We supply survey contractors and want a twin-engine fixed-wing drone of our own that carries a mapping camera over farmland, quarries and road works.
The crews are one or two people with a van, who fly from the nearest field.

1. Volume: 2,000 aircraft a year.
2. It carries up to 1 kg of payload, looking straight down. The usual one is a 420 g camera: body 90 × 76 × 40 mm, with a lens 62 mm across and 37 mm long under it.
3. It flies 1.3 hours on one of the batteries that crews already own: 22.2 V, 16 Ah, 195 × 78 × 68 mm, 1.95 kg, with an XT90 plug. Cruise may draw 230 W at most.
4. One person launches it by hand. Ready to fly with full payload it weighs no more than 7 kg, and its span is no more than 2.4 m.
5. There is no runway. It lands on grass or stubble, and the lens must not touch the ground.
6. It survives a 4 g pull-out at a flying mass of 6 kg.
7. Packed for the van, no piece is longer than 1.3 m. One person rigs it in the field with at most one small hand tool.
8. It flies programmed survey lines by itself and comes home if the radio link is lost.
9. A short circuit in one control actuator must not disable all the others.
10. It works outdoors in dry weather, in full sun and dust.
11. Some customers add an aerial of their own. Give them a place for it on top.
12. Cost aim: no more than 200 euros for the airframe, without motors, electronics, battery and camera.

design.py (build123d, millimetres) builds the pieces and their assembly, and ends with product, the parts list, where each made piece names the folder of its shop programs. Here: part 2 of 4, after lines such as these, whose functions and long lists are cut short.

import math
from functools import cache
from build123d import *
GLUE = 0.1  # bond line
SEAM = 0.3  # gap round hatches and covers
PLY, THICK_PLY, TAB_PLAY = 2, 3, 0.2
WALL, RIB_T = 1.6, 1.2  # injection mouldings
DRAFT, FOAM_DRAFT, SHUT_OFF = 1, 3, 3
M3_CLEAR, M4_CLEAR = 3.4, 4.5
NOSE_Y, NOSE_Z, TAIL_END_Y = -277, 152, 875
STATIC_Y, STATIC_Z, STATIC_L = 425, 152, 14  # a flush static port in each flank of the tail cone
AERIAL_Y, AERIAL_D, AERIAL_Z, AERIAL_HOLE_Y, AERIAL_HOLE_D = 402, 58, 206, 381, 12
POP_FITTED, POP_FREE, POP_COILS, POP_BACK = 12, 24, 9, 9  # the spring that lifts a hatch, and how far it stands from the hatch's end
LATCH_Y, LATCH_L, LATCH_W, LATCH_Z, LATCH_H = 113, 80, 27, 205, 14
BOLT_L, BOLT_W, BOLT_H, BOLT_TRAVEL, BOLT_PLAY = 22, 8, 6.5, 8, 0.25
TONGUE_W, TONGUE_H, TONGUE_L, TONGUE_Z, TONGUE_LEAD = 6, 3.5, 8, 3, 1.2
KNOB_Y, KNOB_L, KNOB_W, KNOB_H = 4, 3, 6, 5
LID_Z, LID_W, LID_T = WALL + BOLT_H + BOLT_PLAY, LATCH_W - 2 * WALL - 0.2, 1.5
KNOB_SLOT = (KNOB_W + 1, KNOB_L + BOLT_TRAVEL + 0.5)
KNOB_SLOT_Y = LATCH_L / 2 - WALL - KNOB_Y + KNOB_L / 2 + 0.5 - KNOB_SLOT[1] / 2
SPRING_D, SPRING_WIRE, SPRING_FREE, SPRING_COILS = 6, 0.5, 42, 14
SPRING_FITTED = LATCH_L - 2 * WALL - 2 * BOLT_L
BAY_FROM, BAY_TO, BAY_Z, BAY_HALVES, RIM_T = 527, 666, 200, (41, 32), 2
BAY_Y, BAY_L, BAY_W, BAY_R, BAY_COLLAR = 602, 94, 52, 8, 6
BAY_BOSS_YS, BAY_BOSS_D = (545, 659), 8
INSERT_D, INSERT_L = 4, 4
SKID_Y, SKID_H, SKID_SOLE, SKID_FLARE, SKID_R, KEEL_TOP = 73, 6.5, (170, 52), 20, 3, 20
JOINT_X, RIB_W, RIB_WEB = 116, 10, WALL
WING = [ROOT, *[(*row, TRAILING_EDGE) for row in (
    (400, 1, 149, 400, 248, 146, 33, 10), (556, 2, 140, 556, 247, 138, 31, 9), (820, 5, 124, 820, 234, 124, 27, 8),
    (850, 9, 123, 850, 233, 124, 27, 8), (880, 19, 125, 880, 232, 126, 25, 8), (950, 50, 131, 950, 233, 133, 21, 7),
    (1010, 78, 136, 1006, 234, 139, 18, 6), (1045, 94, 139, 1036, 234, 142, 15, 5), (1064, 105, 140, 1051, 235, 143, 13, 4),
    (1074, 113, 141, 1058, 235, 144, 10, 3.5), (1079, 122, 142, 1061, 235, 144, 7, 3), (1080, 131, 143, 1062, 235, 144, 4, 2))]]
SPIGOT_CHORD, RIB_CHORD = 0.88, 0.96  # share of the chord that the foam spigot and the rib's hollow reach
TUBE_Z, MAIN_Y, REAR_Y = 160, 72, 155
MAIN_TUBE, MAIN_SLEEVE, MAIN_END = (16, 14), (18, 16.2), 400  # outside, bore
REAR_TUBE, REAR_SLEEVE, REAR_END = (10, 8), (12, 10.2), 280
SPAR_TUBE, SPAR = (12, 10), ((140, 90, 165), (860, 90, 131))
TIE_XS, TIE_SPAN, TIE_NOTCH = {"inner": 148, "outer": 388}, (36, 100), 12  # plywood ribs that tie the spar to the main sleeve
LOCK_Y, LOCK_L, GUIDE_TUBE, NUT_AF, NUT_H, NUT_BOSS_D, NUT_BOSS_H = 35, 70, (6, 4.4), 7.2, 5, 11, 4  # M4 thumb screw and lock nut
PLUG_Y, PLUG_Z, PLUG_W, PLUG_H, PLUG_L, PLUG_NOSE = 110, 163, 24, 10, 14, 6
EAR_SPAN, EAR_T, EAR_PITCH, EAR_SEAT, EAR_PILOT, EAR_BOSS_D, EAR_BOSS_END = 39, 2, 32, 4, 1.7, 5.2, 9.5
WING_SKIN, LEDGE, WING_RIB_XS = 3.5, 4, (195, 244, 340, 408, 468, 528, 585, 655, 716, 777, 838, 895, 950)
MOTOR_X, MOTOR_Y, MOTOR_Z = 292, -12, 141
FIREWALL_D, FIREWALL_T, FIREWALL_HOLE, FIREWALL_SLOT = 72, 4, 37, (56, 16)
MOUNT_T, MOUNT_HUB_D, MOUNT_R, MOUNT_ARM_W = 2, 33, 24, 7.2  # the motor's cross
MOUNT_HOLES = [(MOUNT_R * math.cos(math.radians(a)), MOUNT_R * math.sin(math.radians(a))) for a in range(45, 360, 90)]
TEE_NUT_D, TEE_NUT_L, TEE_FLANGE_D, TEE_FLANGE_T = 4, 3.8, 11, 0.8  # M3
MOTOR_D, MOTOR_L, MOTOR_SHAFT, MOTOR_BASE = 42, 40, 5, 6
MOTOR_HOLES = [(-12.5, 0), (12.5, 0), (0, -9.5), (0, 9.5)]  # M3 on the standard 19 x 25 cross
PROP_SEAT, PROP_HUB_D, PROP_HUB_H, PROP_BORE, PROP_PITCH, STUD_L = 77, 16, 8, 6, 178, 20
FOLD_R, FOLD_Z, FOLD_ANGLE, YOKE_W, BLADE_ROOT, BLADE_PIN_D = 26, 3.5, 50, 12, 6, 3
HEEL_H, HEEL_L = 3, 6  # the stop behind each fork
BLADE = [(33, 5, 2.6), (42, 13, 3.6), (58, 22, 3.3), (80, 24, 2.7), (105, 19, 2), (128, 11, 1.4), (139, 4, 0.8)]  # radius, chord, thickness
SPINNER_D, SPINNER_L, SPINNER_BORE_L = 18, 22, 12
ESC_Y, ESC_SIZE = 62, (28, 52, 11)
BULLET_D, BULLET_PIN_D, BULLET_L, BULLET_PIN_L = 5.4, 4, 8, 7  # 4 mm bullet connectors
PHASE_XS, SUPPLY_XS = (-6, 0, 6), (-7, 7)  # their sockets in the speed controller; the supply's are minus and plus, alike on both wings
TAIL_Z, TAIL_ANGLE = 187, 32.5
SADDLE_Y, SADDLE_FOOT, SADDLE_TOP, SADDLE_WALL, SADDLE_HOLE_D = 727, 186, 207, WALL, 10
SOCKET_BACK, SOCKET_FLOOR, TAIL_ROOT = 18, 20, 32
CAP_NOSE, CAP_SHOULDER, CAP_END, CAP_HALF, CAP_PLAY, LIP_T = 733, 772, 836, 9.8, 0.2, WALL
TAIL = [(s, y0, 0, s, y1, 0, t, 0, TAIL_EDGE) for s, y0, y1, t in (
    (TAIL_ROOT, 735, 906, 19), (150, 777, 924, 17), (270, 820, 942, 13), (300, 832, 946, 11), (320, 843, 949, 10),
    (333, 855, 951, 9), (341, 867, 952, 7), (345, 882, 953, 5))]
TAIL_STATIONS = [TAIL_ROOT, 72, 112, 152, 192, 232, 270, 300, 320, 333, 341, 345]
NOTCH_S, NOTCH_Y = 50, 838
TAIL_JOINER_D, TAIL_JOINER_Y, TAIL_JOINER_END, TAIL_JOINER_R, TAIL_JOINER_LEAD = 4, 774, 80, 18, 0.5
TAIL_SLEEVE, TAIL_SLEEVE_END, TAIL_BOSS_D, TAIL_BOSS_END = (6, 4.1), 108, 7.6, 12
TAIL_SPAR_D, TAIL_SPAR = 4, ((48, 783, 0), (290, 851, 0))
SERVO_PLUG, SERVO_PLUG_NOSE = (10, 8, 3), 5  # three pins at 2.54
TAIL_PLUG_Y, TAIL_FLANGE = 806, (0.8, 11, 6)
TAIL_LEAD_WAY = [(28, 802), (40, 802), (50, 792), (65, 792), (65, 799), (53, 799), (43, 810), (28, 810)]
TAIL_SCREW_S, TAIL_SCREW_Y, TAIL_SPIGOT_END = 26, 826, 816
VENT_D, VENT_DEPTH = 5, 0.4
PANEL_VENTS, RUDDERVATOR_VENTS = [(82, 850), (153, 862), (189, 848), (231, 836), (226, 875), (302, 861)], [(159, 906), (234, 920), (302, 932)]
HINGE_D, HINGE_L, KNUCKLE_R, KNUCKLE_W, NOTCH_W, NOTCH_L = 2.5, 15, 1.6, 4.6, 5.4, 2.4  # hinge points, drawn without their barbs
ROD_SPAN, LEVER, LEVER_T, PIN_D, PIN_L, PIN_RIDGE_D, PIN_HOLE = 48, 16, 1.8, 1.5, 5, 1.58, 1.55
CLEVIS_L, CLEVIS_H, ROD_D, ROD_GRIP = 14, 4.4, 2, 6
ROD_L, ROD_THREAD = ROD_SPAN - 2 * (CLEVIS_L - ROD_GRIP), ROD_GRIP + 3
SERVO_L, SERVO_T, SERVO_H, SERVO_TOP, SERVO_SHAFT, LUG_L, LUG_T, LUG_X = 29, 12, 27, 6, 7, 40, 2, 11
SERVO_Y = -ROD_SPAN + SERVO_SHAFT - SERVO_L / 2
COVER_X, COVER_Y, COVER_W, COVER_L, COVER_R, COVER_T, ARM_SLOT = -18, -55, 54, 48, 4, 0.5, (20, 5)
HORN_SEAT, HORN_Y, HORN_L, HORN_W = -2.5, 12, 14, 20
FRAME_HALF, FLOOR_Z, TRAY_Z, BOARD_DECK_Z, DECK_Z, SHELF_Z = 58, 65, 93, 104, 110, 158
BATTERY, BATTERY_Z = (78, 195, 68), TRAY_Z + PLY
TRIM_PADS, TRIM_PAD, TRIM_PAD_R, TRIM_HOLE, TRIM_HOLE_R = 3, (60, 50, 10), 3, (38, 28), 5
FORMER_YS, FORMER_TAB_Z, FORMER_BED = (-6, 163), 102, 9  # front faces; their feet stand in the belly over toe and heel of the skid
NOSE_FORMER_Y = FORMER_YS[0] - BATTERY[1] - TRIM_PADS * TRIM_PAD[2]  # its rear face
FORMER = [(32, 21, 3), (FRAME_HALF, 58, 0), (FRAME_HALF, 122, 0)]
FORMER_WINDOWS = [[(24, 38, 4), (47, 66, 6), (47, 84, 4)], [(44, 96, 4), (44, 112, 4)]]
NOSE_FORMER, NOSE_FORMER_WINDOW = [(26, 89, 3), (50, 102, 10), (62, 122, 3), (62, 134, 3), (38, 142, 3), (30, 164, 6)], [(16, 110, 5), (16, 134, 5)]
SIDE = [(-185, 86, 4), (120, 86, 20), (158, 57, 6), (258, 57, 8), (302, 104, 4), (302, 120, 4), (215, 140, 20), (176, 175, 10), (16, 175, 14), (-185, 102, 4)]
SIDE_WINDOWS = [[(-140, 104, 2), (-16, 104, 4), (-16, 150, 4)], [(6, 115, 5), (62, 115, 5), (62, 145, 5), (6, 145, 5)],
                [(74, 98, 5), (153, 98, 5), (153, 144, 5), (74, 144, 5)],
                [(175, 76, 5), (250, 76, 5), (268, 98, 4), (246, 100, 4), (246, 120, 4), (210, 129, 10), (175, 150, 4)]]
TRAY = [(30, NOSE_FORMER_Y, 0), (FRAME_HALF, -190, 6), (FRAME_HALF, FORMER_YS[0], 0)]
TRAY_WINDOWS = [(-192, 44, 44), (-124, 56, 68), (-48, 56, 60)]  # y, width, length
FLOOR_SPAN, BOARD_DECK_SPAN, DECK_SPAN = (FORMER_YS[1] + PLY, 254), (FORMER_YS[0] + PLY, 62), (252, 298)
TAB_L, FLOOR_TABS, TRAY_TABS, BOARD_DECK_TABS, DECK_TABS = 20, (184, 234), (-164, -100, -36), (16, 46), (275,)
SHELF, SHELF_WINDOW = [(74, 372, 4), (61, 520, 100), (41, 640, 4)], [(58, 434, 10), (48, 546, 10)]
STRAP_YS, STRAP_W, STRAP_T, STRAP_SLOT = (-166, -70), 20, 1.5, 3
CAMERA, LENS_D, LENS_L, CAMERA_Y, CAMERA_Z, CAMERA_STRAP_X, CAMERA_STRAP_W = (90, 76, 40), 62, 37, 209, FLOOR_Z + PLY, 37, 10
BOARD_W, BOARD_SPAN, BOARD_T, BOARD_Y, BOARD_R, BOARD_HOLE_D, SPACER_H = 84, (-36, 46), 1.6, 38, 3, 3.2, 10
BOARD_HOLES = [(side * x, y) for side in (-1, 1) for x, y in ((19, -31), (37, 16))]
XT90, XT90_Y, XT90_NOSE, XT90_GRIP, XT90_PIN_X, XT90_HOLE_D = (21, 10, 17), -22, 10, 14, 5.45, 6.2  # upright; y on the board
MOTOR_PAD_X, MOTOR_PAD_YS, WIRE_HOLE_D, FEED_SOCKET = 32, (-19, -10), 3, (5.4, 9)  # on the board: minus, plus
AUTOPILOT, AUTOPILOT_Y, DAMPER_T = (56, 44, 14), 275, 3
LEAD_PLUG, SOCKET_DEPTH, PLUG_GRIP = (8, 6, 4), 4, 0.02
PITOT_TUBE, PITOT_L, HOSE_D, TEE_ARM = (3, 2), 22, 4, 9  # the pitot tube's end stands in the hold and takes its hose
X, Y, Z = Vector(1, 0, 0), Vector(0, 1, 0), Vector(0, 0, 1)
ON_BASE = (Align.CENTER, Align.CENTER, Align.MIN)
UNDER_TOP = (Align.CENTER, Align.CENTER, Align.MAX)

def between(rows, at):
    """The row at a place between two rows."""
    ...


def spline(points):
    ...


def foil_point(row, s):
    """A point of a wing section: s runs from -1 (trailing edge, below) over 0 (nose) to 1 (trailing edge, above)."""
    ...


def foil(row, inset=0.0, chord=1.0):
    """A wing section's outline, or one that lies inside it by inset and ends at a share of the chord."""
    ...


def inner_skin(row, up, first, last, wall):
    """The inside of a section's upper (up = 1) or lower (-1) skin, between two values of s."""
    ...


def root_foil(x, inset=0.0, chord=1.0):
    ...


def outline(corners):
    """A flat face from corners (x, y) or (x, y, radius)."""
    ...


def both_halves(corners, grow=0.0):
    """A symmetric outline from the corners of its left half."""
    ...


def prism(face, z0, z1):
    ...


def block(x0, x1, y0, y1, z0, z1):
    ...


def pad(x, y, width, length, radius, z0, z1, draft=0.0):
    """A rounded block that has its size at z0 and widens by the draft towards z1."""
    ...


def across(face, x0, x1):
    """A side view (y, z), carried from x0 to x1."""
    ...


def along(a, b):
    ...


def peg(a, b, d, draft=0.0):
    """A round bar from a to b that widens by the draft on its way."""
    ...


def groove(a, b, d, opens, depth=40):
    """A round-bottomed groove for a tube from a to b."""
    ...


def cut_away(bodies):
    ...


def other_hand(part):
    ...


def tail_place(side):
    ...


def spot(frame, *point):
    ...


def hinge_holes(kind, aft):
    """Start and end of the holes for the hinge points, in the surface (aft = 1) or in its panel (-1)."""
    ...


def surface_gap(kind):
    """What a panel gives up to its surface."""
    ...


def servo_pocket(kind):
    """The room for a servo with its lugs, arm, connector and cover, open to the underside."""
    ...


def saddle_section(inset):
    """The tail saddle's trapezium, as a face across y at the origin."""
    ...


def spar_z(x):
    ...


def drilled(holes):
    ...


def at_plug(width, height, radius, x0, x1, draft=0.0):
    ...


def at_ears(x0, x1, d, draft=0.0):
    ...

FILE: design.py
def rib_hollow(past=0.0):
    """The inside of a root rib, less the boss that traps the lock nut and the connector's seat with its two bosses."""
    with BuildPart() as hollow:
        add(Solid.make_loft([root_foil(RIB_WEB, WALL + 0.15, RIB_CHORD), root_foil(RIB_W + past, WALL, RIB_CHORD)]))
        cut_away([peg((RIB_WEB + NUT_BOSS_H, LOCK_Y, TUBE_Z), (0, LOCK_Y, TUBE_Z), NUT_BOSS_D, DRAFT),
                  at_plug(EAR_SPAN + 0.6 + 2 * WALL, PLUG_H + 0.6 + 2 * WALL, 2, EAR_SEAT + WALL, 0, DRAFT), *at_ears(EAR_BOSS_END, 0, EAR_BOSS_D, DRAFT)])
        with BuildSketch(Plane.YZ.offset(RIB_WEB)):
            with Locations((LOCK_Y, TUBE_Z)):
                RegularPolygon(NUT_AF / 2, 6, major_radius=False)
        extrude(amount=NUT_BOSS_H + 1, taper=-DRAFT)
    return hollow.part


def rib_holes():
    holes = [peg((0, y, TUBE_Z), (RIB_WEB + 0.5, y, TUBE_Z), d) for y, d in ((MAIN_Y, MAIN_SLEEVE[0] + 0.2), (REAR_Y, REAR_SLEEVE[0] + 0.2), (LOCK_Y, M4_CLEAR))]
    return [*holes, at_plug(PLUG_W + 0.3, PLUG_H + 0.3, 0.5, EAR_SEAT, EAR_SEAT + WALL + 0.5), *at_ears(EAR_SEAT, EAR_BOSS_END + 0.5, EAR_PILOT)]


def rib_skin():
    with BuildPart() as skin:
        add(Solid.make_loft([root_foil(0, 0.15), root_foil(RIB_W)]))
        cut_away([at_plug(EAR_SPAN + 0.6, PLUG_H + 0.6, 0.5, EAR_SEAT, -1, DRAFT)])
    return skin.part


@cache
def make_root_rib_a():
    """Half of an orange joint: on the left wing and on the right stub."""
    with BuildPart() as rib:
        add(rib_skin())
        cut_away([rib_hollow(1), *rib_holes()])
    return rib.part


def make_root_rib_b():
    """On the right wing and on the left stub."""
    return other_hand(make_root_rib_a())


# ================================================================ tail
@cache
def tail_loft():
    return Solid.make_loft([foil(between(TAIL, s)) for s in TAIL_STATIONS])


def bullet(s, grow, end):
    """The outline of the tail's root cap at a place along the span, grown by some amount, back to y = end."""
    half, length = CAP_HALF + grow, CAP_SHOULDER - CAP_NOSE + grow
    nose = spline([Vector(s, CAP_SHOULDER - length * math.cos(a) ** 0.9, half * math.sin(a)) for a in (k * math.pi / 16 * 0.9999 for k in range(-8, 9))])
    corners = [nose @ 1, Vector(s, end, half), Vector(s, end, -half), nose @ 0]
    return Wire([nose, *(Edge.make_line(p, q) for p, q in zip(corners, corners[1:]))])


def bullet_body(s0, grow0, s1, grow1, end, lean=0.0):
    return Solid.make_loft([bullet(s0, grow0, end - lean), bullet(s1, grow1, end)], True)


def vent_marks(places):
    marks = []
    for s, y in places:
        row = between(TAIL, s)
        a, b = (foil_point(row, math.sqrt((y + step - row[1]) / (row[4] - row[1]))) for step in (-VENT_D / 2, VENT_D / 2))
        out = X.cross(b - a).normalized()
        marks.append(peg((a + b) / 2 - out * VENT_DEPTH, (a + b) / 2 + out * 2, VENT_D, 20))
    return marks


@cache
def tail_skin():
    with BuildPart() as skin:
        add(tail_loft())
        add(bullet_body(SOCKET_FLOOR + RIB_WEB, -WALL - 1.2, TAIL_ROOT, -WALL - 1, TAIL_SPIGOT_END), clean=False)
        notch = prism(outline([(20, NOTCH_Y - 2), (NOTCH_S - 6, NOTCH_Y), (NOTCH_S, NOTCH_Y + 12), (NOTCH_S + 2, 920), (20, 920)]), -20, 20)
        cut_away([notch, *surface_gap("ruddervator"), *vent_marks(PANEL_VENTS)])
    return skin.part


def tail_hollows():
    """Grooves for sleeve, spar and lead, and the servo's pocket."""
    return [groove((SOCKET_FLOOR, TAIL_JOINER_Y, 0), (TAIL_SLEEVE_END, TAIL_JOINER_Y, 0), TAIL_SLEEVE[0], -Z, 20),
            groove(*TAIL_SPAR, TAIL_SPAR_D, -Z, 20),
            pad(SOCKET_FLOOR + 6, TAIL_PLUG_Y, 14, SERVO_PLUG[1] + 1, 0, 2, -20, FOAM_DRAFT),
            prism(outline(TAIL_LEAD_WAY), -20, 0.5), *servo_pocket("ruddervator")]


@cache
def make_left_tail_panel():
    with BuildPart() as panel:
        add(tail_skin(), clean=False)
        cut_away(tail_hollows() + drilled(hinge_holes("ruddervator", -1)))
    return panel.part


def make_right_tail_panel():
    return other_hand(make_left_tail_panel())


def tail_window(s0, s1, size=SERVO_PLUG):
    """For a connector's body, or for its flange."""
    half_w, half_h = size[1] / 2 + GLUE, size[2] / 2 + GLUE
    return block(s0, s1, TAIL_PLUG_Y - half_w, TAIL_PLUG_Y + half_w, -half_h, half_h)


def cap_skin():
    return bullet_body(SOCKET_FLOOR, -0.15, TAIL_ROOT, 0, CAP_END, 0.15) - tail_window(SOCKET_FLOOR - 1, SOCKET_FLOOR + TAIL_FLANGE[0], TAIL_FLANGE)


def cap_hollows():
    with BuildPart() as room:
        add(bullet_body(SOCKET_FLOOR + RIB_WEB, -WALL - 0.15, TAIL_ROOT + 1, -WALL, CAP_END - WALL, 0.15))
        for up in (1, -1):
            boss = pad(TAIL_SCREW_Y + 3, up * CAP_HALF, 15, 2 * INSERT_L, 0, TAIL_ROOT + 2, SOCKET_FLOOR, DRAFT)
            cut_away([boss.moved(Plane.YZ.location)])
    sleeve = peg((SOCKET_FLOOR, TAIL_JOINER_Y, 0), (SOCKET_FLOOR + 3, TAIL_JOINER_Y, 0), TAIL_SLEEVE[0] + 0.2)
    return [room.part, sleeve, tail_window(SOCKET_FLOOR + TAIL_FLANGE[0], SOCKET_FLOOR + 3)]


def tail_screw_hole(d):
    return peg((TAIL_SCREW_S, TAIL_SCREW_Y, -20), (TAIL_SCREW_S, TAIL_SCREW_Y, 20), d)


def make_tail_root_cap():
    """Glued on a panel's root; it plugs into the socket. It serves either side."""
    with BuildPart() as cap:
        add(cap_skin())
        cut_away([*cap_hollows(), tail_screw_hole(INSERT_D)])
    return cap.part


def socket_skin():
    with BuildPart() as skin:
        add(bullet_body(SOCKET_BACK, CAP_PLAY + LIP_T - 0.2, TAIL_ROOT, CAP_PLAY + LIP_T, TAIL_END_Y, 0.2))
        add(peg((SOCKET_BACK, TAIL_JOINER_Y, 0), (TAIL_BOSS_END, TAIL_JOINER_Y, 0), TAIL_BOSS_D, -DRAFT), clean=False)
    return skin.part


def socket_hollows():
    return [bullet_body(SOCKET_FLOOR, CAP_PLAY - 0.15, TAIL_ROOT + 1, CAP_PLAY, TAIL_END_Y + 0.8, 0.8),
            peg((TAIL_BOSS_END, TAIL_JOINER_Y, 0), (SOCKET_FLOOR + 1, TAIL_JOINER_Y, 0), TAIL_JOINER_D + GLUE, 0.5),
            tail_window(SOCKET_BACK, SOCKET_FLOOR + 1), tail_window(SOCKET_FLOOR - TAIL_FLANGE[0], SOCKET_FLOOR + 1, TAIL_FLANGE)]


def make_tail_socket():
    """A trough on each flank of the saddle, whose lips hold a panel's incidence."""
    with BuildPart() as socket:
        add(socket_skin(), clean=False)
        cut_away([*socket_hollows(), tail_screw_hole(M3_CLEAR)])
    return socket.part


def saddle_body(inset):
    """The saddle's outside (0) or inside (its wall), with draft on both ends."""
    y0, y1 = SADDLE_Y + inset, TAIL_END_Y - inset
    ends = pad(0, (y0 + y1) / 2, 80, y1 - y0, 0, SADDLE_FOOT, SADDLE_TOP + 1, -DRAFT)
    return Solid.extrude(saddle_section(inset).moved(Pos(0, SADDLE_Y - 1, 0)), Y * (TAIL_END_Y - SADDLE_Y + 2)) & ends


def saddle_holes():
    """For each socket's connector, square to the flank."""
    return [tuple(spot(tail_place(side), side * s, TAIL_PLUG_Y, 0) for s in (SOCKET_BACK, SOCKET_BACK - 7)) for side in (1, -1)]


def saddle_hollows():
    """The inside, and a notch in both flanks for the joiner and the sockets' bosses."""
    top = spot(tail_place(1), SOCKET_BACK, 0, TAIL_BOSS_D / 2 + 0.3).Z
    return [saddle_body(SADDLE_WALL), pad(0, TAIL_JOINER_Y, 50, TAIL_BOSS_D + 0.3, 0, top, SADDLE_FOOT - 1, SHUT_OFF)]


def make_tail_saddle():
    with BuildPart() as saddle:
        add(saddle_body(0))
        cut_away([*saddle_hollows(), *(peg(a, b, SADDLE_HOLE_D) for a, b in saddle_holes())])
    return saddle.part


def joiner_tip(side):
    return Vector(side * math.cos(math.radians(TAIL_ANGLE)), 0, math.sin(math.radians(TAIL_ANGLE))) * TAIL_JOINER_END


def make_tail_joiner():
    """Spring wire, bent to the tail's V."""
    with BuildPart() as joiner:
        with BuildLine() as path:
            FilletPolyline(joiner_tip(-1), (0, 0, 0), joiner_tip(1), radius=TAIL_JOINER_R)
        with BuildSketch(along(joiner_tip(-1), (0, 0, 0))):
            Circle(TAIL_JOINER_D / 2)
        sweep(path=path.line)
        chamfer([edge for face in joiner.faces().filter_by(GeomType.PLANE) for edge in face.edges()], TAIL_JOINER_LEAD)
    return joiner.part


# ================================================================ small mouldings
def tray_hollows():
    with BuildPart() as room:
        add(pad(0, 0, LATCH_W - 2 * WALL, LATCH_L - 2 * WALL, 0.5, WALL, LATCH_H + 1, 0.6))
        cut_away([pad(side * ((BOLT_W + RIB_T) / 2 + BOLT_PLAY + 0.1), 0, RIB_T, LATCH_L + 2, 0, LID_Z, 0, 0.6) for side in (1, -1)])
        add(pad(0, 0, LATCH_W - 2 * WALL + 0.2, LATCH_L + 4, 0, LID_Z, LATCH_H + 1, SHUT_OFF))
        add(pad(0, 0, TONGUE_W + 2 * BOLT_PLAY, LATCH_L + 4, 0, TONGUE_Z - BOLT_PLAY, LATCH_H + 1, SHUT_OFF))
    return [room.part]


def tray_skin():
    return pad(0, 0, LATCH_W, LATCH_L - 0.2, 1, 0, LATCH_H, 0.6)


def make_latch_tray():
    """The channel on the bridge: two rails, and between two ribs the way for the bolts."""
    with BuildPart() as tray:
        add(tray_skin())
        cut_away(tray_hollows())
    return tray.part


def make_latch_lid():
    with BuildPart() as lid:
        with BuildSketch():
            RectangleRounded(LID_W, LATCH_L, 0.5)
            with Locations((0, KNOB_SLOT_Y), (0, -KNOB_SLOT_Y)):
                RectangleRounded(*KNOB_SLOT, 0.5, mode=Mode.SUBTRACT)
        extrude(amount=LID_T)
    return lid.part


def bolt_hollow():
    return pad(0, BOLT_L / 2, BOLT_W - 2 * WALL - 0.3, BOLT_L - 2 * WALL - 0.3, 0.8, BOLT_H - WALL, 0, DRAFT)


def bolt_skin():
    z0 = TONGUE_Z - WALL
    with BuildPart() as bolt:
        add(pad(0, BOLT_L / 2, BOLT_W, BOLT_L, 0.5, 0, BOLT_H, -0.6))
        with BuildSketch(Plane.YZ):
            Polygon((1, z0), (1, z0 + TONGUE_H), (-TONGUE_L + 1, z0 + TONGUE_H), (-TONGUE_L, z0 + TONGUE_H - 1), (-TONGUE_L, z0 + TONGUE_LEAD),
                    (-TONGUE_L + 3, z0), align=None)
        extrude(amount=TONGUE_W / 2, both=True)
        add(pad(0, KNOB_Y, KNOB_W, KNOB_L, 0.5, BOLT_H, BOLT_H + KNOB_H, -DRAFT))
    return bolt.part


def make_latch_bolt():
    """Points to -y from its shoulder. A finger draws it back by the knob; let go, it springs onto the floor of the hatch's slot, led in by its chamfer."""
    with BuildPart() as bolt:
        add(bolt_skin())
        cut_away([bolt_hollow()])
    return bolt.part


def make_hatch_spring():
    """With the bolt drawn back it lifts the hatch's end by about 8."""
    return tube((SPRING_D, SPRING_D - 2 * SPRING_WIRE), POP_FITTED)


def make_latch_spring():
    return tube((SPRING_D, SPRING_D - 2 * SPRING_WIRE), SPRING_FITTED)


def make_bay_rim():
    """Frames the open rear bay, with two threaded bosses for a lid or an aerial plate."""
    front, rear = BAY_HALVES
    with BuildPart() as rim:
        with BuildSketch():
            add(both_halves([(front, BAY_FROM + SEAM - BAY_Y, 3), (rear, BAY_TO - SEAM - BAY_Y, 3)]))
        extrude(amount=RIM_T)
        add(pad(0, 0, BAY_W + 2 * WALL, BAY_L + 2 * WALL, BAY_R + WALL, 0, -BAY_COLLAR, -DRAFT))
        for y in BAY_BOSS_YS:
            add(peg((0, y - BAY_Y, 0), (0, y - BAY_Y, -BAY_COLLAR + 2), BAY_BOSS_D, -DRAFT))
            add(peg((0, y - BAY_Y, RIM_T), (0, y - BAY_Y, RIM_T + 1), BAY_BOSS_D + 1, -20))
            cut_away([peg((0, y - BAY_Y, -BAY_COLLAR), (0, y - BAY_Y, RIM_T + 2), INSERT_D)])
        cut_away([pad(0, 0, BAY_W, BAY_L, BAY_R, 0, RIM_T + 1, DRAFT), pad(0, 0, BAY_W, BAY_L, BAY_R, 0, -BAY_COLLAR - 1, DRAFT)])
    return rim.part


def skid_body(inset, top):
    """The skid's outside (0), its inside, or the keel that fills it."""
    with BuildPart() as body:
        for z in (inset, top):
            grow = z * math.tan(math.radians(SKID_FLARE)) - inset / math.cos(math.radians(SKID_FLARE))
            with BuildSketch(Plane.XY.offset(z)):
                SlotOverall(*(size + 2 * grow for size in SKID_SOLE), rotation=90)
        loft(ruled=True)
        fillet(body.faces().sort_by(Axis.Z)[0].edges(), SKID_R - inset)
    return body.part


def make_belly_skid():
    """The shoe that the aircraft lands on; its whole sole bears on the keel."""
    with BuildPart() as skid:
        add(skid_body(0, SKID_H))
        cut_away([skid_body(WALL, SKID_H + 1)])
    return skid.part


def horn_blank():
    foot_t, y0, y1 = 1.8, HORN_Y - HORN_L / 2, HORN_Y + HORN_L / 2
    with BuildPart() as horn:
        with BuildSketch(Plane.YZ):
            with Locations((HORN_Y, HORN_SEAT - foot_t / 2)):
                Rectangle(HORN_L, foot_t)
        extrude(amount=HORN_W / 2, both=True, taper=0.6)
        with BuildSketch(Plane.YZ):
            Polygon((y0, HORN_SEAT - 1), (y0 - 1, -10), (-1.5, -LEVER + 2.5), (2, -LEVER - 2), (y1, HORN_SEAT - 3), (y1, HORN_SEAT - 1), align=None)
            with Locations((0, -LEVER)):
                Circle(3.2)
        extrude(amount=LEVER_T / 2, both=True)
    return horn.part


def horn_eye():
    return Vector(LEVER_T / 2, 0, -LEVER), Vector(-LEVER_T, 0, -LEVER)


def make_control_horn():
    """About the hinge axis: a foot glued into the surface and a blade with the pin's eye under the hinge."""
    with BuildPart() as horn:
        add(horn_blank())
        cut_away([peg(*horn_eye(), PIN_HOLE)])
    return horn.part


# ================================================================ cut from sheet
def make_frame_side():
    """Takes the wing tubes' loads and carries trays, formers and decks. Flat x is y, flat y is z."""
    levels = ((FLOOR_Z, FLOOR_TABS), (TRAY_Z, TRAY_TABS), (BOARD_DECK_Z, BOARD_DECK_TABS), (DECK_Z, DECK_TABS))
    with BuildPart() as side:
        with BuildSketch():
            add(outline(SIDE))
            add([outline(window) for window in SIDE_WINDOWS], mode=Mode.SUBTRACT)
            for y, d in ((MAIN_Y, MAIN_SLEEVE[0] + 0.2), (REAR_Y, REAR_SLEEVE[0] + 0.2), (LOCK_Y, M4_CLEAR)):
                with Locations((y, TUBE_Z)):
                    Circle(d / 2, mode=Mode.SUBTRACT)
            with Locations((PLUG_Y, TUBE_Z)):
                RectangleRounded(PLUG_W + 4, 16, 6, mode=Mode.SUBTRACT)
            with Locations(*[(y, z + PLY / 2) for z, ys in levels for y in ys]):
                Rectangle(TAB_L + TAB_PLAY, PLY + TAB_PLAY, mode=Mode.SUBTRACT)
            with Locations(*[(y + PLY / 2, FORMER_TAB_Z) for y in FORMER_YS]):
                Rectangle(PLY + TAB_PLAY, TAB_L + TAB_PLAY, mode=Mode.SUBTRACT)
        extrude(amount=PLY)
    return side.part


def tabs(places):
    with Locations(*[(0, place) for place in places]):
        Rectangle(2 * (FRAME_HALF + PLY), TAB_L)


def plate(span, places):
    """The outline of a deck between the frame's sides, with its tabs."""
    with BuildSketch() as blank:
        with Locations((0, sum(span) / 2)):
            Rectangle(2 * FRAME_HALF, span[1] - span[0])
        tabs(places)
    return blank.sketch


def make_battery_tray():
    """Its front tab stands in the nose former."""
    with BuildPart() as tray:
        with BuildSketch():
            add(both_halves(TRAY))
            tabs(TRAY_TABS)
            with Locations((0, NOSE_FORMER_Y)):
                Rectangle(TAB_L, 2 * THICK_PLY)
            with Locations(*[(side * (BATTERY[0] + STRAP_SLOT) / 2, y) for side in (1, -1) for y in STRAP_YS]):
                SlotOverall(STRAP_W + 4, STRAP_SLOT, rotation=90, mode=Mode.SUBTRACT)
            for y, width, length in TRAY_WINDOWS:
                with Locations((0, y)):
                    RectangleRounded(width, length, 10, mode=Mode.SUBTRACT)
        extrude(amount=PLY)
    return tray.part


def make_nose_former():
    """Stops the battery in a nose-in, and shields it from the pitot tube."""
    with BuildPart() as former:
        with BuildSketch():
            add(both_halves(NOSE_FORMER))
            add(both_halves(NOSE_FORMER_WINDOW), mode=Mode.SUBTRACT)
            with Locations((0, TRAY_Z + PLY / 2)):
                Rectangle(TAB_L + TAB_PLAY, PLY + TAB_PLAY, mode=Mode.SUBTRACT)
        extrude(amount=THICK_PLY)
    return former.part


def make_trim_pad():
    with BuildPart() as chock:
        with BuildSketch():
            RectangleRounded(*TRIM_PAD[:2], TRIM_PAD_R)
            RectangleRounded(*TRIM_HOLE, TRIM_HOLE_R, mode=Mode.SUBTRACT)
        extrude(amount=TRIM_PAD[2])
    return chock.part

def make_former():
    """Leads the landing's blow from the keel into the frame; the front one is the battery's rear stop."""
    with BuildPart() as former:
        with BuildSketch():
            add(both_halves(FORMER))
            tabs([FORMER_TAB_Z])
            add([both_halves(window) for window in FORMER_WINDOWS], mode=Mode.SUBTRACT)
        extrude(amount=PLY)
    return former.part


def make_camera_tray():
    """The lens centres the camera, and two straps hold it down."""
    with BuildPart() as tray:
        with BuildSketch():
            add(plate(FLOOR_SPAN, FLOOR_TABS))
            with Locations((0, CAMERA_Y)):
                Circle(LENS_D / 2 + 0.25, mode=Mode.SUBTRACT)
                with GridLocations(2 * CAMERA_STRAP_X, CAMERA[1] + STRAP_SLOT, 2, 2):
                    SlotOverall(CAMERA_STRAP_W + 4, STRAP_SLOT, mode=Mode.SUBTRACT)
        extrude(amount=PLY)
    return tray.part


def make_board_deck():
    with BuildPart() as deck:
        with BuildSketch():
            add(plate(BOARD_DECK_SPAN, BOARD_DECK_TABS))
            with Locations(*[(x, BOARD_Y + y) for x, y in BOARD_HOLES]):
                Circle(M3_CLEAR / 2, mode=Mode.SUBTRACT)
            with Locations((0, BOARD_Y - 4)):
                RectangleRounded(58, 36, 8, mode=Mode.SUBTRACT)
        extrude(amount=PLY)
    return deck.part


def make_deck():
    """Carries autopilot, receiver and airspeed sensor."""
    with BuildPart() as deck:
        with BuildSketch():
            add(plate(DECK_SPAN, DECK_TABS))
            with Locations((0, AUTOPILOT_Y)):
                RectangleRounded(36, 24, 6, mode=Mode.SUBTRACT)
        extrude(amount=PLY)
    return deck.part


def tie_rib(x):
    """Fills the wing between its skins and takes both tubes, so that the spar's load reaches the sleeve through plywood. Flat x is y, flat y is z."""
    def skin(up, at):
        row = between(WING, at)
        return inner_skin(row, up, *(math.sqrt((y - row[1]) / (row[4] - row[1])) for y in TIE_SPAN), WING_SKIN + GLUE)

    top, foot = ([(point.Y, point.Z) for point in (edge @ t for t in (0, 0.5, 1))] for edge in (skin(1, x + THICK_PLY), skin(-1, x)))
    with BuildPart() as rib:
        with BuildSketch():
            with BuildLine():
                ThreePointArc(*top)
                ThreePointArc(*foot)
                Line(top[0], foot[0])
                Line(top[2], foot[2])
            make_face()
            with Locations((SPAR[0][1], spar_z(x + THICK_PLY / 2))):
                Circle(SPAR_TUBE[0] / 2 + 0.15, mode=Mode.SUBTRACT)
            with Locations((MAIN_Y, TUBE_Z)):
                Circle(MAIN_SLEEVE[0] / 2 + GLUE, mode=Mode.SUBTRACT)
                if x == TIE_XS["outer"]:  # here the sleeve lies close under the skin
                    Rectangle(TIE_NOTCH, 20, align=(Align.CENTER, Align.MIN), mode=Mode.SUBTRACT)
        extrude(amount=THICK_PLY)
    return rib.part


def make_inner_tie_rib():
    return tie_rib(TIE_XS["inner"])


def make_outer_tie_rib():
    return tie_rib(TIE_XS["outer"])


def make_aerial_shelf():
    with BuildPart() as shelf:
        with BuildSketch():
            add(both_halves(SHELF))
            add(both_halves(SHELF_WINDOW), mode=Mode.SUBTRACT)
            with Locations((-44, AERIAL_Y + 2), (44, AERIAL_Y + 2)):
                RectangleRounded(32, 44, 8, mode=Mode.SUBTRACT)
        extrude(amount=PLY)
    return shelf.part


def make_firewall():
    """Carries the motor's cross on four tee nuts; the phase leads and the cooling air pass its opening."""
    with BuildPart() as wall:
        with BuildSketch():
            Circle(FIREWALL_D / 2)
            Circle(FIREWALL_HOLE / 2, mode=Mode.SUBTRACT)
            for turn in (0, 90):
                SlotOverall(*FIREWALL_SLOT, rotation=turn, mode=Mode.SUBTRACT)
            with Locations(*MOUNT_HOLES):
                Circle((TEE_NUT_D + GLUE) / 2, mode=Mode.SUBTRACT)
        extrude(amount=FIREWALL_T)
    return wall.part


def make_motor_cross():
    """Its arms reach out past the bell, so that the motor is unscrewed from the front."""
    with BuildPart() as cross:
        with BuildSketch() as plate:
            Circle(MOUNT_HUB_D / 2)
            for turn in (45, 135):
                SlotCenterToCenter(2 * MOUNT_R, MOUNT_ARM_W, rotation=turn)
            fillet(plate.vertices().sort_by_distance((0, 0, 0))[:8], 2)
            Circle(4, mode=Mode.SUBTRACT)
            with Locations(*MOTOR_HOLES, *MOUNT_HOLES):
                Circle(M3_CLEAR / 2, mode=Mode.SUBTRACT)
        extrude(amount=MOUNT_T)
    return cross.part


def make_servo_cover():
    with BuildPart() as cover:
        with BuildSketch():
            with Locations((COVER_X, COVER_Y)):
                RectangleRounded(COVER_W, COVER_L, COVER_R)
            with Locations((0, -ROD_SPAN)):
                SlotOverall(*ARM_SLOT, rotation=90, mode=Mode.SUBTRACT)
        extrude(amount=COVER_T)
    return cover.part


def make_pushrod():
    """Steel wire with an M2 thread at each end."""
    with BuildPart() as rod:
        Cylinder(ROD_D / 2, ROD_L, align=ON_BASE)
    return rod.part


def make_power_board():
    with BuildPart() as board:
        with BuildSketch():
            with Locations((0, sum(BOARD_SPAN) / 2)):
                RectangleRounded(BOARD_W, BOARD_SPAN[1] - BOARD_SPAN[0], BOARD_R)
            with Locations(*BOARD_HOLES):
                Circle(BOARD_HOLE_D / 2, mode=Mode.SUBTRACT)
            with Locations(*[(side * XT90_PIN_X, XT90_Y) for side in (1, -1)]):
                Circle(XT90_HOLE_D / 2, mode=Mode.SUBTRACT)
            with Locations(*[(side * MOTOR_PAD_X, y) for side in (1, -1) for y in MOTOR_PAD_YS]):
                Circle(WIRE_HOLE_D / 2, mode=Mode.SUBTRACT)
        extrude(amount=BOARD_T)
    return board.part


def make_insert():
    with BuildPart() as insert:
        Cylinder(INSERT_D / 2, INSERT_L, align=UNDER_TOP)
        Hole(1.5)
    return insert.part


def tube(size, length, lead_in=0.0):
    with BuildPart() as part:
        with BuildSketch():
            Circle(size[0] / 2)
            if size[1]:
                Circle(size[1] / 2, mode=Mode.SUBTRACT)
        extrude(amount=length)
        if lead_in:
            chamfer(part.edges().filter_by(GeomType.CIRCLE).group_by(SortBy.RADIUS)[-1], lead_in)
    return part.part


# ================================================================ bought parts
def distance(a, b):
    return (Vector(b) - Vector(a)).length


def cap_screw(d, length, head_d, head_h, key, dome=0.0):
    with BuildPart() as screw:
        Cylinder(head_d / 2, head_h, align=ON_BASE)
        if dome:
            fillet(screw.edges().sort_by(Axis.Z)[-1], dome)
        Cylinder(d / 2, length, align=UNDER_TOP)
        with BuildSketch(Plane.XY.offset(head_h)):
            RegularPolygon(key / 2, 6, major_radius=False)
        extrude(amount=-0.6 * head_h, mode=Mode.SUBTRACT)
    return screw.part


def make_tapping_screw():
    """2.2 x 6.5, pan head."""
    with BuildPart() as screw:
        with BuildSketch(Plane.XZ):
            Polygon((0, -6.5), (0.2, -6.5), (1.1, -4.74), (1.1, 0), (2.1, 0), (2.1, 1.06), (1.4, 1.83), (0, 1.83), align=None)
        revolve(axis=Axis.Z)
    return screw.part


def thumb_screw(d, length, head_d, head_h):
    with BuildPart() as screw:
        with BuildSketch():
            Circle(head_d / 2)
            with PolarLocations(head_d / 2 + 0.5, 10):
                Circle(1.5, mode=Mode.SUBTRACT)
        extrude(amount=head_h)
        Cylinder(d / 2, length, align=UNDER_TOP)
    return screw.part


def nut(d, flats, height, collar=0.0):
    with BuildPart() as part:
        with BuildSketch():
            RegularPolygon(flats / 2, 6, major_radius=False)
        extrude(amount=height)
        Cylinder(flats / 2 - 0.2, height + collar, align=ON_BASE)
        Hole(d / 2)
    return part.part


def make_tee_nut():
    """Stands on its flange's bearing face. Its three prongs, which bite into the wood, are left out"""
    with BuildPart() as tee:
        Cylinder(TEE_NUT_D / 2, TEE_NUT_L, align=ON_BASE)
        Cylinder(TEE_FLANGE_D / 2, TEE_FLANGE_T, align=UNDER_TOP)
        Hole(1.5)
    return tee.part


def make_grooved_pin():
    """ISO 8745: ridges rise along its rear half and bite into one cheek of the clevis. They are drawn as a cone"""
    with BuildPart() as pin:
        with BuildSketch(Plane.XZ):
            Polygon((0, 0), (PIN_D / 2 - 0.15, 0), (PIN_D / 2, 0.3), (PIN_D / 2, PIN_L / 2), (PIN_RIDGE_D / 2, PIN_L), (0, PIN_L), align=None)
        revolve(axis=Axis.Z)
    return pin.part


def make_motor_stator():
    """Base with its M3 holes, bearing tube and windings."""
    with BuildPart() as stator:
        Cylinder(MOTOR_D / 2 - 1, MOTOR_BASE, align=ON_BASE)
        with Locations((0, -MOTOR_D / 2 - 0.5, 0)):
            Box(10, 8, MOTOR_BASE - 1, align=ON_BASE)
        with Locations(*MOTOR_HOLES):
            Hole(1.5)
        Cylinder(6, MOTOR_L - 6, align=ON_BASE)
        with BuildSketch(Plane.XY.offset(MOTOR_BASE + 3)):
            Circle(17.5)
            with PolarLocations(14.5, 12):
                Rectangle(8, 1.5, mode=Mode.SUBTRACT)
        extrude(amount=24)
        Hole(MOTOR_SHAFT / 2 + 0.02)
    return stator.part


def make_motor_rotor():
    """The bell with its magnets, shaft, long knurled propeller driver and M6 stud."""
    with BuildPart() as rotor:
        with BuildSketch(Plane.XZ):
            Polygon((0, 1), (MOTOR_SHAFT / 2, 1), (MOTOR_SHAFT / 2, MOTOR_L - 5.9), (17.8, MOTOR_L - 5.9), (17.8, MOTOR_BASE + 1),
                    (MOTOR_D / 2, MOTOR_BASE + 1), (MOTOR_D / 2, MOTOR_L - 4), (MOTOR_D / 2 - 4, MOTOR_L), (7, MOTOR_L), (7, PROP_SEAT - 4),
                    (PROP_HUB_D / 2, PROP_SEAT - 3), (PROP_HUB_D / 2, PROP_SEAT), (PROP_BORE / 2, PROP_SEAT),
                    (PROP_BORE / 2, PROP_SEAT + STUD_L), (0, PROP_SEAT + STUD_L), align=None)
        revolve(axis=Axis.Z)
        with BuildSketch(Plane.XY.offset(MOTOR_L)):
            with PolarLocations(13, 6):
                Circle(4)
        extrude(amount=-8, mode=Mode.SUBTRACT)
    return rotor.part


def make_propeller_yoke():
    """Two forks with their pins; a bridge over each stops its blade square to the shaft, and a heel behind it stops the fold."""
    reach, fold = FOLD_R + BLADE_ROOT / 2 + 1, math.radians(FOLD_ANGLE)
    heel = FOLD_R + (FOLD_Z * math.cos(fold) - BLADE_ROOT / 2) / math.sin(fold)
    with BuildPart() as yoke:
        Cylinder(PROP_HUB_D / 2, PROP_HUB_H, align=ON_BASE)
        add(pad(0, 0, 2 * reach, YOKE_W, 2, 0, PROP_HUB_H))
        with Locations(*[(end * FOLD_R, 0, FOLD_Z + BLADE_ROOT / 2) for end in (1, -1)]):
            Box(BLADE_ROOT + 4, BLADE_ROOT + 0.2, PROP_HUB_H, align=UNDER_TOP, mode=Mode.SUBTRACT)
        with BuildSketch(Plane.XZ):
            Polygon((heel, 0), (heel - HEEL_L, 0), (heel - HEEL_L, -HEEL_H), (heel + HEEL_H / math.tan(fold), -HEEL_H), align=None)
            mirror(about=Plane.YZ)
        extrude(amount=YOKE_W / 2, both=True)
        add([peg((end * FOLD_R, -YOKE_W / 2, FOLD_Z), (end * FOLD_R, YOKE_W / 2, FOLD_Z), BLADE_PIN_D) for end in (1, -1)])
        cut_away([peg((0, 0, -1), (0, 0, PROP_HUB_H + 1), PROP_BORE + 0.05)])
    return yoke.part


@cache
def make_left_propeller_blade():
    """Of an 11 x 7 inch folding propeller that turns anticlockwise, seen from ahead."""
    sections = [foil((r, 0.4 * chord, 0, r, -0.6 * chord, 0, t, 0.03 * chord, 0.3)).rotate(Axis.X, min(math.degrees(math.atan(PROP_PITCH / (2 * math.pi * r))), 36))
                for r, chord, t in BLADE]
    with BuildPart() as blade:
        with BuildSketch(Plane.XZ):
            SlotCenterPoint((FOLD_R + 4, FOLD_Z), (FOLD_R, FOLD_Z), BLADE_ROOT)
            with Locations((FOLD_R, FOLD_Z)):
                Circle(BLADE_PIN_D / 2 + 0.03, mode=Mode.SUBTRACT)
        extrude(amount=BLADE_ROOT / 2, both=True)
        add(Solid.make_loft(sections).moved(Pos(0, 0, FOLD_Z)), clean=False)
    return blade.part


def make_right_propeller_blade():
    return other_hand(make_left_propeller_blade())


def make_spinner_nut():
    with BuildPart() as spinner:
        with BuildSketch(Plane.XZ):
            with BuildLine():
                Polyline((0, SPINNER_L), (0, SPINNER_BORE_L), (PROP_BORE / 2, SPINNER_BORE_L), (PROP_BORE / 2, 0), (SPINNER_D / 2, 0))
                Spline((SPINNER_D / 2, 0), (0.36 * SPINNER_D, 0.55 * SPINNER_L), (0, SPINNER_L), tangents=((0, 1), (-1, 0.15)))
            make_face()
        revolve(axis=Axis.Z)
        cut_away([peg((-SPINNER_D, 0, SPINNER_BORE_L + 3), (SPINNER_D, 0, SPINNER_BORE_L + 3), 2.5)])
    return spinner.part


def controller_sockets():
    """The mouths of the bullet sockets, z outwards: three phases in front, the supply behind. The signal's socket lies between the latter."""
    return [Location((x, end * ESC_SIZE[1] / 2, -ESC_SIZE[2] / 2), (-90 * end, 0, 0)) for end, xs in ((-1, PHASE_XS), (1, SUPPLY_XS)) for x in xs]


def controller_signal():
    return Location((0, ESC_SIZE[1] / 2, -ESC_SIZE[2] / 2), (0, 0, 90))


def bullet_socket():
    return peg((0, 0, 0), (0, 0, -BULLET_PIN_L - 0.5), BULLET_PIN_D - 2 * PLUG_GRIP)


def make_bullet_plug():
    """A sprung pin, and the sleeve over its solder cup."""
    with BuildPart() as plug:
        Cylinder(BULLET_PIN_D / 2, BULLET_PIN_L, align=UNDER_TOP)
        chamfer(plug.edges().sort_by(Axis.Z)[0], 0.6)
        Cylinder(BULLET_D / 2, BULLET_L, align=ON_BASE)
    return plug.part


def make_feed_socket():
    """A bullet socket that stands on the board, its tail soldered in."""
    d, height = FEED_SOCKET
    with BuildPart() as socket:
        Cylinder(d / 2, height, align=ON_BASE)
        Cylinder(WIRE_HOLE_D / 2 - 0.1, BOARD_T + 1, align=UNDER_TOP)
        cut_away([bullet_socket().moved(Pos(0, 0, height))])
    return socket.part


def make_speed_controller():
    """In its sleeve, with the heat sink's fins downwards."""
    width, length, height = ESC_SIZE
    with BuildPart() as controller:
        add(pad(0, 0, width, length, 3, 0, -height))
        with Locations((0, 0, -height)):
            with GridLocations(4, 1, 5, 1):
                Box(2, length - 16, 4, mode=Mode.SUBTRACT)
        cut_away([*(bullet_socket().moved(place) for place in controller_sockets()), lead_plug(PLUG_GRIP).moved(controller_signal())])
    return controller.part


def make_servo_case():
    """About the output shaft in the arm's plane."""
    y = SERVO_Y + ROD_SPAN
    with BuildPart() as case:
        add(pad(-SERVO_TOP - SERVO_H / 2, y, SERVO_H, SERVO_L, 1, -SERVO_T / 2, SERVO_T / 2))
        with Locations((-LUG_X, y, 0)):
            Box(LUG_T, LUG_L, SERVO_T)
        add(peg((-SERVO_TOP, 0, 0), (-3.5, 0, 0), SERVO_T - 2))
        cut_away([peg((-10, 0, 0), (0, 0, 0), 5), *(peg((-LUG_X - 2, y + end * 17.5, 0), (-LUG_X + 2, y + end * 17.5, 0), 2.2) for end in (1, -1))])
    return case.part


def make_servo_output():
    """The splined shaft with the arm and the arm's screw."""
    with BuildPart() as output:
        with BuildSketch(Plane.YZ):
            Circle(4)
            Polygon((-3.5, 0), (-2.6, -LEVER), (2.6, -LEVER), (3.5, 0), align=None)
            with Locations((0, -LEVER)):
                Circle(2.6)
                Circle(PIN_HOLE / 2, mode=Mode.SUBTRACT)
        extrude(amount=LEVER_T / 2, both=True)
        add([peg((-9.95, 0, 0), (0, 0, 0), 4.95), peg((-3.4, 0, 0), (0, 0, 0), 8), peg((0, 0, 0), (2.2, 0, 0), 4.5)])
    return output.part


def make_clevis():
    with BuildPart() as clevis:
        with BuildSketch(Plane.YZ):
            with Locations((3, 0)):
                SlotOverall(11.2, CLEVIS_H)
            Circle(PIN_D / 2, mode=Mode.SUBTRACT)
        extrude(amount=PIN_L / 2, both=True)
        add(peg((0, 7, 0), (0, CLEVIS_L, 0), CLEVIS_H - 0.4))
        cut_away([block(-LEVER_T / 2 - 0.15, LEVER_T / 2 + 0.15, -4, 6, -4, 4), peg((0, 7, 0), (0, CLEVIS_L, 0), ROD_D)])
    return clevis.part


def make_hinge_fork():
    with BuildPart() as fork:
        add([peg((-KNUCKLE_W / 2, 0, 0), (KNUCKLE_W / 2, 0, 0), 2 * KNUCKLE_R), block(-KNUCKLE_W / 2, KNUCKLE_W / 2, -2.1, 0, -1.4, 1.4)])
        add(peg((0, -1.8, 0), (0, -HINGE_L, 0), HINGE_D - 0.04))
        cut_away([block(-0.85, 0.85, -1.7, 3, -3, 3)])
        add(peg((-1, 0, 0), (1, 0, 0), 1))
    return fork.part


def make_hinge_tongue():
    with BuildPart() as tongue:
        add([peg((-0.8, 0, 0), (0.8, 0, 0), 2 * KNUCKLE_R), block(-0.8, 0.8, 0, 2.2, -0.9, 0.9), peg((0, 1.8, 0), (0, HINGE_L, 0), HINGE_D - 0.04)])
        cut_away([peg((-1, 0, 0), (1, 0, 0), 1.06)])
    return tongue.part


def wing_connector(male):
    """Two power contacts and six signal pins in a keyed shell with two ears; the joint's plane is x = 0."""
    half_w, half_h = PLUG_W / 2 - 2, PLUG_H / 2 - 2
    key = outline([(-half_w, -half_h), (half_w - 2, -half_h), (half_w, 0), (half_w, half_h), (-half_w, half_h)])
    with BuildPart() as shell:
        if male:
            add(across(Face(key.outer_wire().offset_2d(-0.3, Kind.INTERSECTION)), -PLUG_NOSE, 0))
            chamfer(shell.faces().sort_by(Axis.X)[0].edges(), 0.8)
        add(block(0, PLUG_L, -PLUG_W / 2, PLUG_W / 2, -PLUG_H / 2, PLUG_H / 2))
        add(block(EAR_SEAT - EAR_T, EAR_SEAT, -EAR_SPAN / 2, EAR_SPAN / 2, -PLUG_H / 2, PLUG_H / 2))
        cut_away([peg((0, end * EAR_PITCH / 2, 0), (EAR_SEAT, end * EAR_PITCH / 2, 0), 2.6) for end in (1, -1)])
        if not male:
            cut_away([across(key.mirror(Plane.XZ), 0, PLUG_NOSE + 0.5)])
    return shell.part


def servo_connector(male, flanged=False):
    """The plug lies at +x of the mating plane. The tail's pair mates blind, so it has play and rests on flanges."""
    (length, width, height), way_in, play = SERVO_PLUG, 1 if male else -1, 0.3 if flanged else -PLUG_GRIP
    with BuildPart() as shell:
        if male:
            add(block(-SERVO_PLUG_NOSE, 0, -3, 3, -0.5, 0.5))
            chamfer(shell.faces().sort_by(Axis.X)[0].edges(), 0.3)
        for size in (SERVO_PLUG, TAIL_FLANGE)[:1 + flanged]:
            with Locations((way_in * size[0] / 2, 0, 0)):
                Box(*size)
        if not male:
            cut_away([block(-SERVO_PLUG_NOSE - 0.4, 0, -3 - play, 3 + play, -0.5 - play, 0.5 + play)])
    return shell.part


def battery_connector(on_board):
    """XT90, upright on the board's top face."""
    width, depth, height = XT90
    half_w, half_d = width / 2, depth / 2
    section = outline([(-half_w, -half_d), (half_w - 3, -half_d), (half_w, 3 - half_d), (half_w, half_d - 3), (half_w - 3, half_d), (-half_w, half_d)])
    nose = prism(Face(section.outer_wire().offset_2d(-1.2 - PLUG_GRIP * on_board)), height - XT90_NOSE, height)
    with BuildPart() as shell:
        add(prism(section, 0, height) if on_board else prism(section, height, height + XT90_GRIP))
        add(nose, mode=Mode.SUBTRACT if on_board else Mode.ADD)
        for x in (XT90_PIN_X, -XT90_PIN_X) if on_board else ():
            add(peg((x, 0, 0), (x, 0, -4), XT90_HOLE_D - 0.2))
    return shell.part


def make_hose_tee():
    """Joins both static ports, which evens out sideslip; its foot is glued under the shelf."""
    with BuildPart() as tee:
        add([peg((-TEE_ARM, 0, 0), (TEE_ARM, 0, 0), PITOT_TUBE[0]), peg((0, 0, 0), (0, -TEE_ARM, 0), PITOT_TUBE[0]), block(-3, 3, -3, 3, -3, SHELF_Z - STATIC_Z)])
        cut_away([peg((-TEE_ARM, 0, 0), (TEE_ARM, 0, 0), PITOT_TUBE[1]), peg((0, 0, 0), (0, -TEE_ARM, 0), PITOT_TUBE[1] - 0.2)])
    return tee.part


def make_battery():
    with BuildPart() as battery:
        Box(*BATTERY, align=ON_BASE)
        fillet(battery.edges().filter_by(Axis.Y), 3)
    return battery.part


def strap(length, height, width):
    """A loop round a load and the tray under it."""
    with BuildPart() as loop:
        with BuildSketch(Plane.XZ):
            with Locations((0, (PLY + height) / 2)):
                RectangleRounded(length + 2 * STRAP_T, PLY + height + 2 * STRAP_T, STRAP_T)
                Rectangle(length, PLY + height, mode=Mode.SUBTRACT)
        extrude(amount=width / 2, both=True)
    return loop.part


def lead_plug(less=0.0):
    """A latching plug; it goes into its socket along -x."""
    width, height = (size - 2 * less for size in LEAD_PLUG[1:])
    return across(outline([(-width / 2, -height / 2), (width / 2, -height / 2), (width / 2, height / 2 - 1), (width / 2 - 1, height / 2), (-width / 2, height / 2)]),
                  -SOCKET_DEPTH, LEAD_PLUG[0] - SOCKET_DEPTH)


# units: where each stands, its width, length, height and corner radius, and its sockets: (x, y) in the top, or (z,) in the front
PORTS = {"left wing": (20, -8), "right wing": (-20, -8), "left servos": (20, -16), "right servos": (-20, -16), "supply": (-12, -16), "camera": (4, -16),
         "airspeed": (20, 0), "receiver": (-20, 0), "left tail": (4, 7), "right tail": (-4, 7), "GNSS": (12, 7), "telemetry": (-12, 7), "switch": (20, 7)}
UNITS = {
    "Autopilot": ((0, AUTOPILOT_Y, DECK_Z + PLY + DAMPER_T), (*AUTOPILOT, 2), list(PORTS.values())),
    "Receiver": ((-41, AUTOPILOT_Y, DECK_Z + PLY), (16, 44, 14, 2), [(0, 0)]),
    "Airspeed sensor": ((41, AUTOPILOT_Y, DECK_Z + PLY), (14, 24, 10, 1), [(0, 0)]),
    "Safety switch": ((16, BAY_Y - 37, SHELF_Z + PLY), (14, 14, 14, 2), [(5,)]),
    "GNSS receiver": ((0, AERIAL_Y, SHELF_Z + PLY), (46, 46, 14, 14), [(6,)]),
    "Telemetry radio": ((0, BAY_Y + 3, SHELF_Z + PLY), (28, 54, 11, 2), [(5,)]),
    "Camera": ((0, CAMERA_Y, CAMERA_Z), (*CAMERA, 5), [(4, 28)]),
}
BARB_Z, BARB_L = 4, 5  # on the airspeed sensor: total pressure in front, static pressure behind


def socket_places(name):
    _, (_, length, height, _), sockets = UNITS[name]
    return [Location((*socket, height), (0, -90, 0)) if len(socket) == 2 else Location((0, -length / 2, *socket), (0, 0, -90)) for socket in sockets]


def unit(name):
    width, length, height, radius = UNITS[name][1]
    with BuildPart() as case:
        add(pad(0, 0, width, length, radius, 0, height))
        chamfer(case.faces().sort_by(Axis.Z)[-1].edges(), 0.8)
        cut_away([lead_plug(PLUG_GRIP).moved(place) for place in socket_places(name)])
        if name == "Safety switch":
            add(peg((0, 0, height), (0, 0, height + 3), 8))
        if name == "Airspeed sensor":
            add(peg((0, -length / 2 - BARB_L, BARB_Z), (0, length / 2 + BARB_L, BARB_Z), PITOT_TUBE[0]))
        if name == "Camera":
            Cylinder(LENS_D / 2, LENS_L, align=UNDER_TOP)
            cut_away([peg((0, 0, 2 - LENS_L), (0, 0, -LENS_L), LENS_D - 16)])
    return case.part


# ================================================================ places in the aircraft
def handed(frame, side):
    """A frame of the left side, or its image on the right with x reversed."""
    plane = Plane(frame)
    flip = lambda v: Vector(side * v.X, v.Y, v.Z)
    return Plane(flip(plane.origin), x_dir=flip(plane.x_dir) * side, z_dir=flip(plane.z_dir)).location


def in_aircraft(kind, frame, side):
    return handed(tail_place(1) * frame if kind == "ruddervator" else frame, side)


def motor_place(side):
    return Plane((side * MOTOR_X, MOTOR_Y, MOTOR_Z), x_dir=X, z_dir=-Y).location


def tail_fitting(side):
    """For the pieces that serve either side of the tail: x runs out along the span."""
    return tail_place(side) * Rot(0, 0 if side > 0 else 180, 0)


def spanwise(x, y, z, towards):
    """A place whose z points along the span."""
    return Plane((x, y, z), x_dir=Y, z_dir=X * towards).location


def laid_along(a, b, side=1):
    return along((side * a[0], *a[1:]), (side * b[0], *b[1:])).location


def cable(d, finish, *corners):
    """A lead on the airframe, its corners rounded to a little over three diameters."""
    points = [Vector(c) for c in corners]
    ways = [(b - a).normalized() for a, b in zip(points, points[1:])]
    through = [(points[0], ways[0])]
    for corner, before, after in zip(points[1:], ways, ways[1:]):
        reach = max(3.2 * d, 5) * math.tan(math.radians(before.get_angle(after)) / 2)
        through += [(corner - before * reach, before), (corner + after * reach, after)]
    through.append((points[-1], ways[-1]))
    return {"d": d, "finish": finish, "through": [["frame", list(p), list(w)] for p, w in through]}


def plug_back(name, k=0):
    return spot(Pos(UNITS[name][0]) * socket_places(name)[k], LEAD_PLUG[0] - SOCKET_DEPTH, 0, 0)


def port(name):
    return plug_back("Autopilot", list(PORTS).index(name))


def down_to(point, z):
    """The last two corners of a lead that comes along at a height and drops into an upright plug."""
    return Vector(point.X, point.Y, z), point
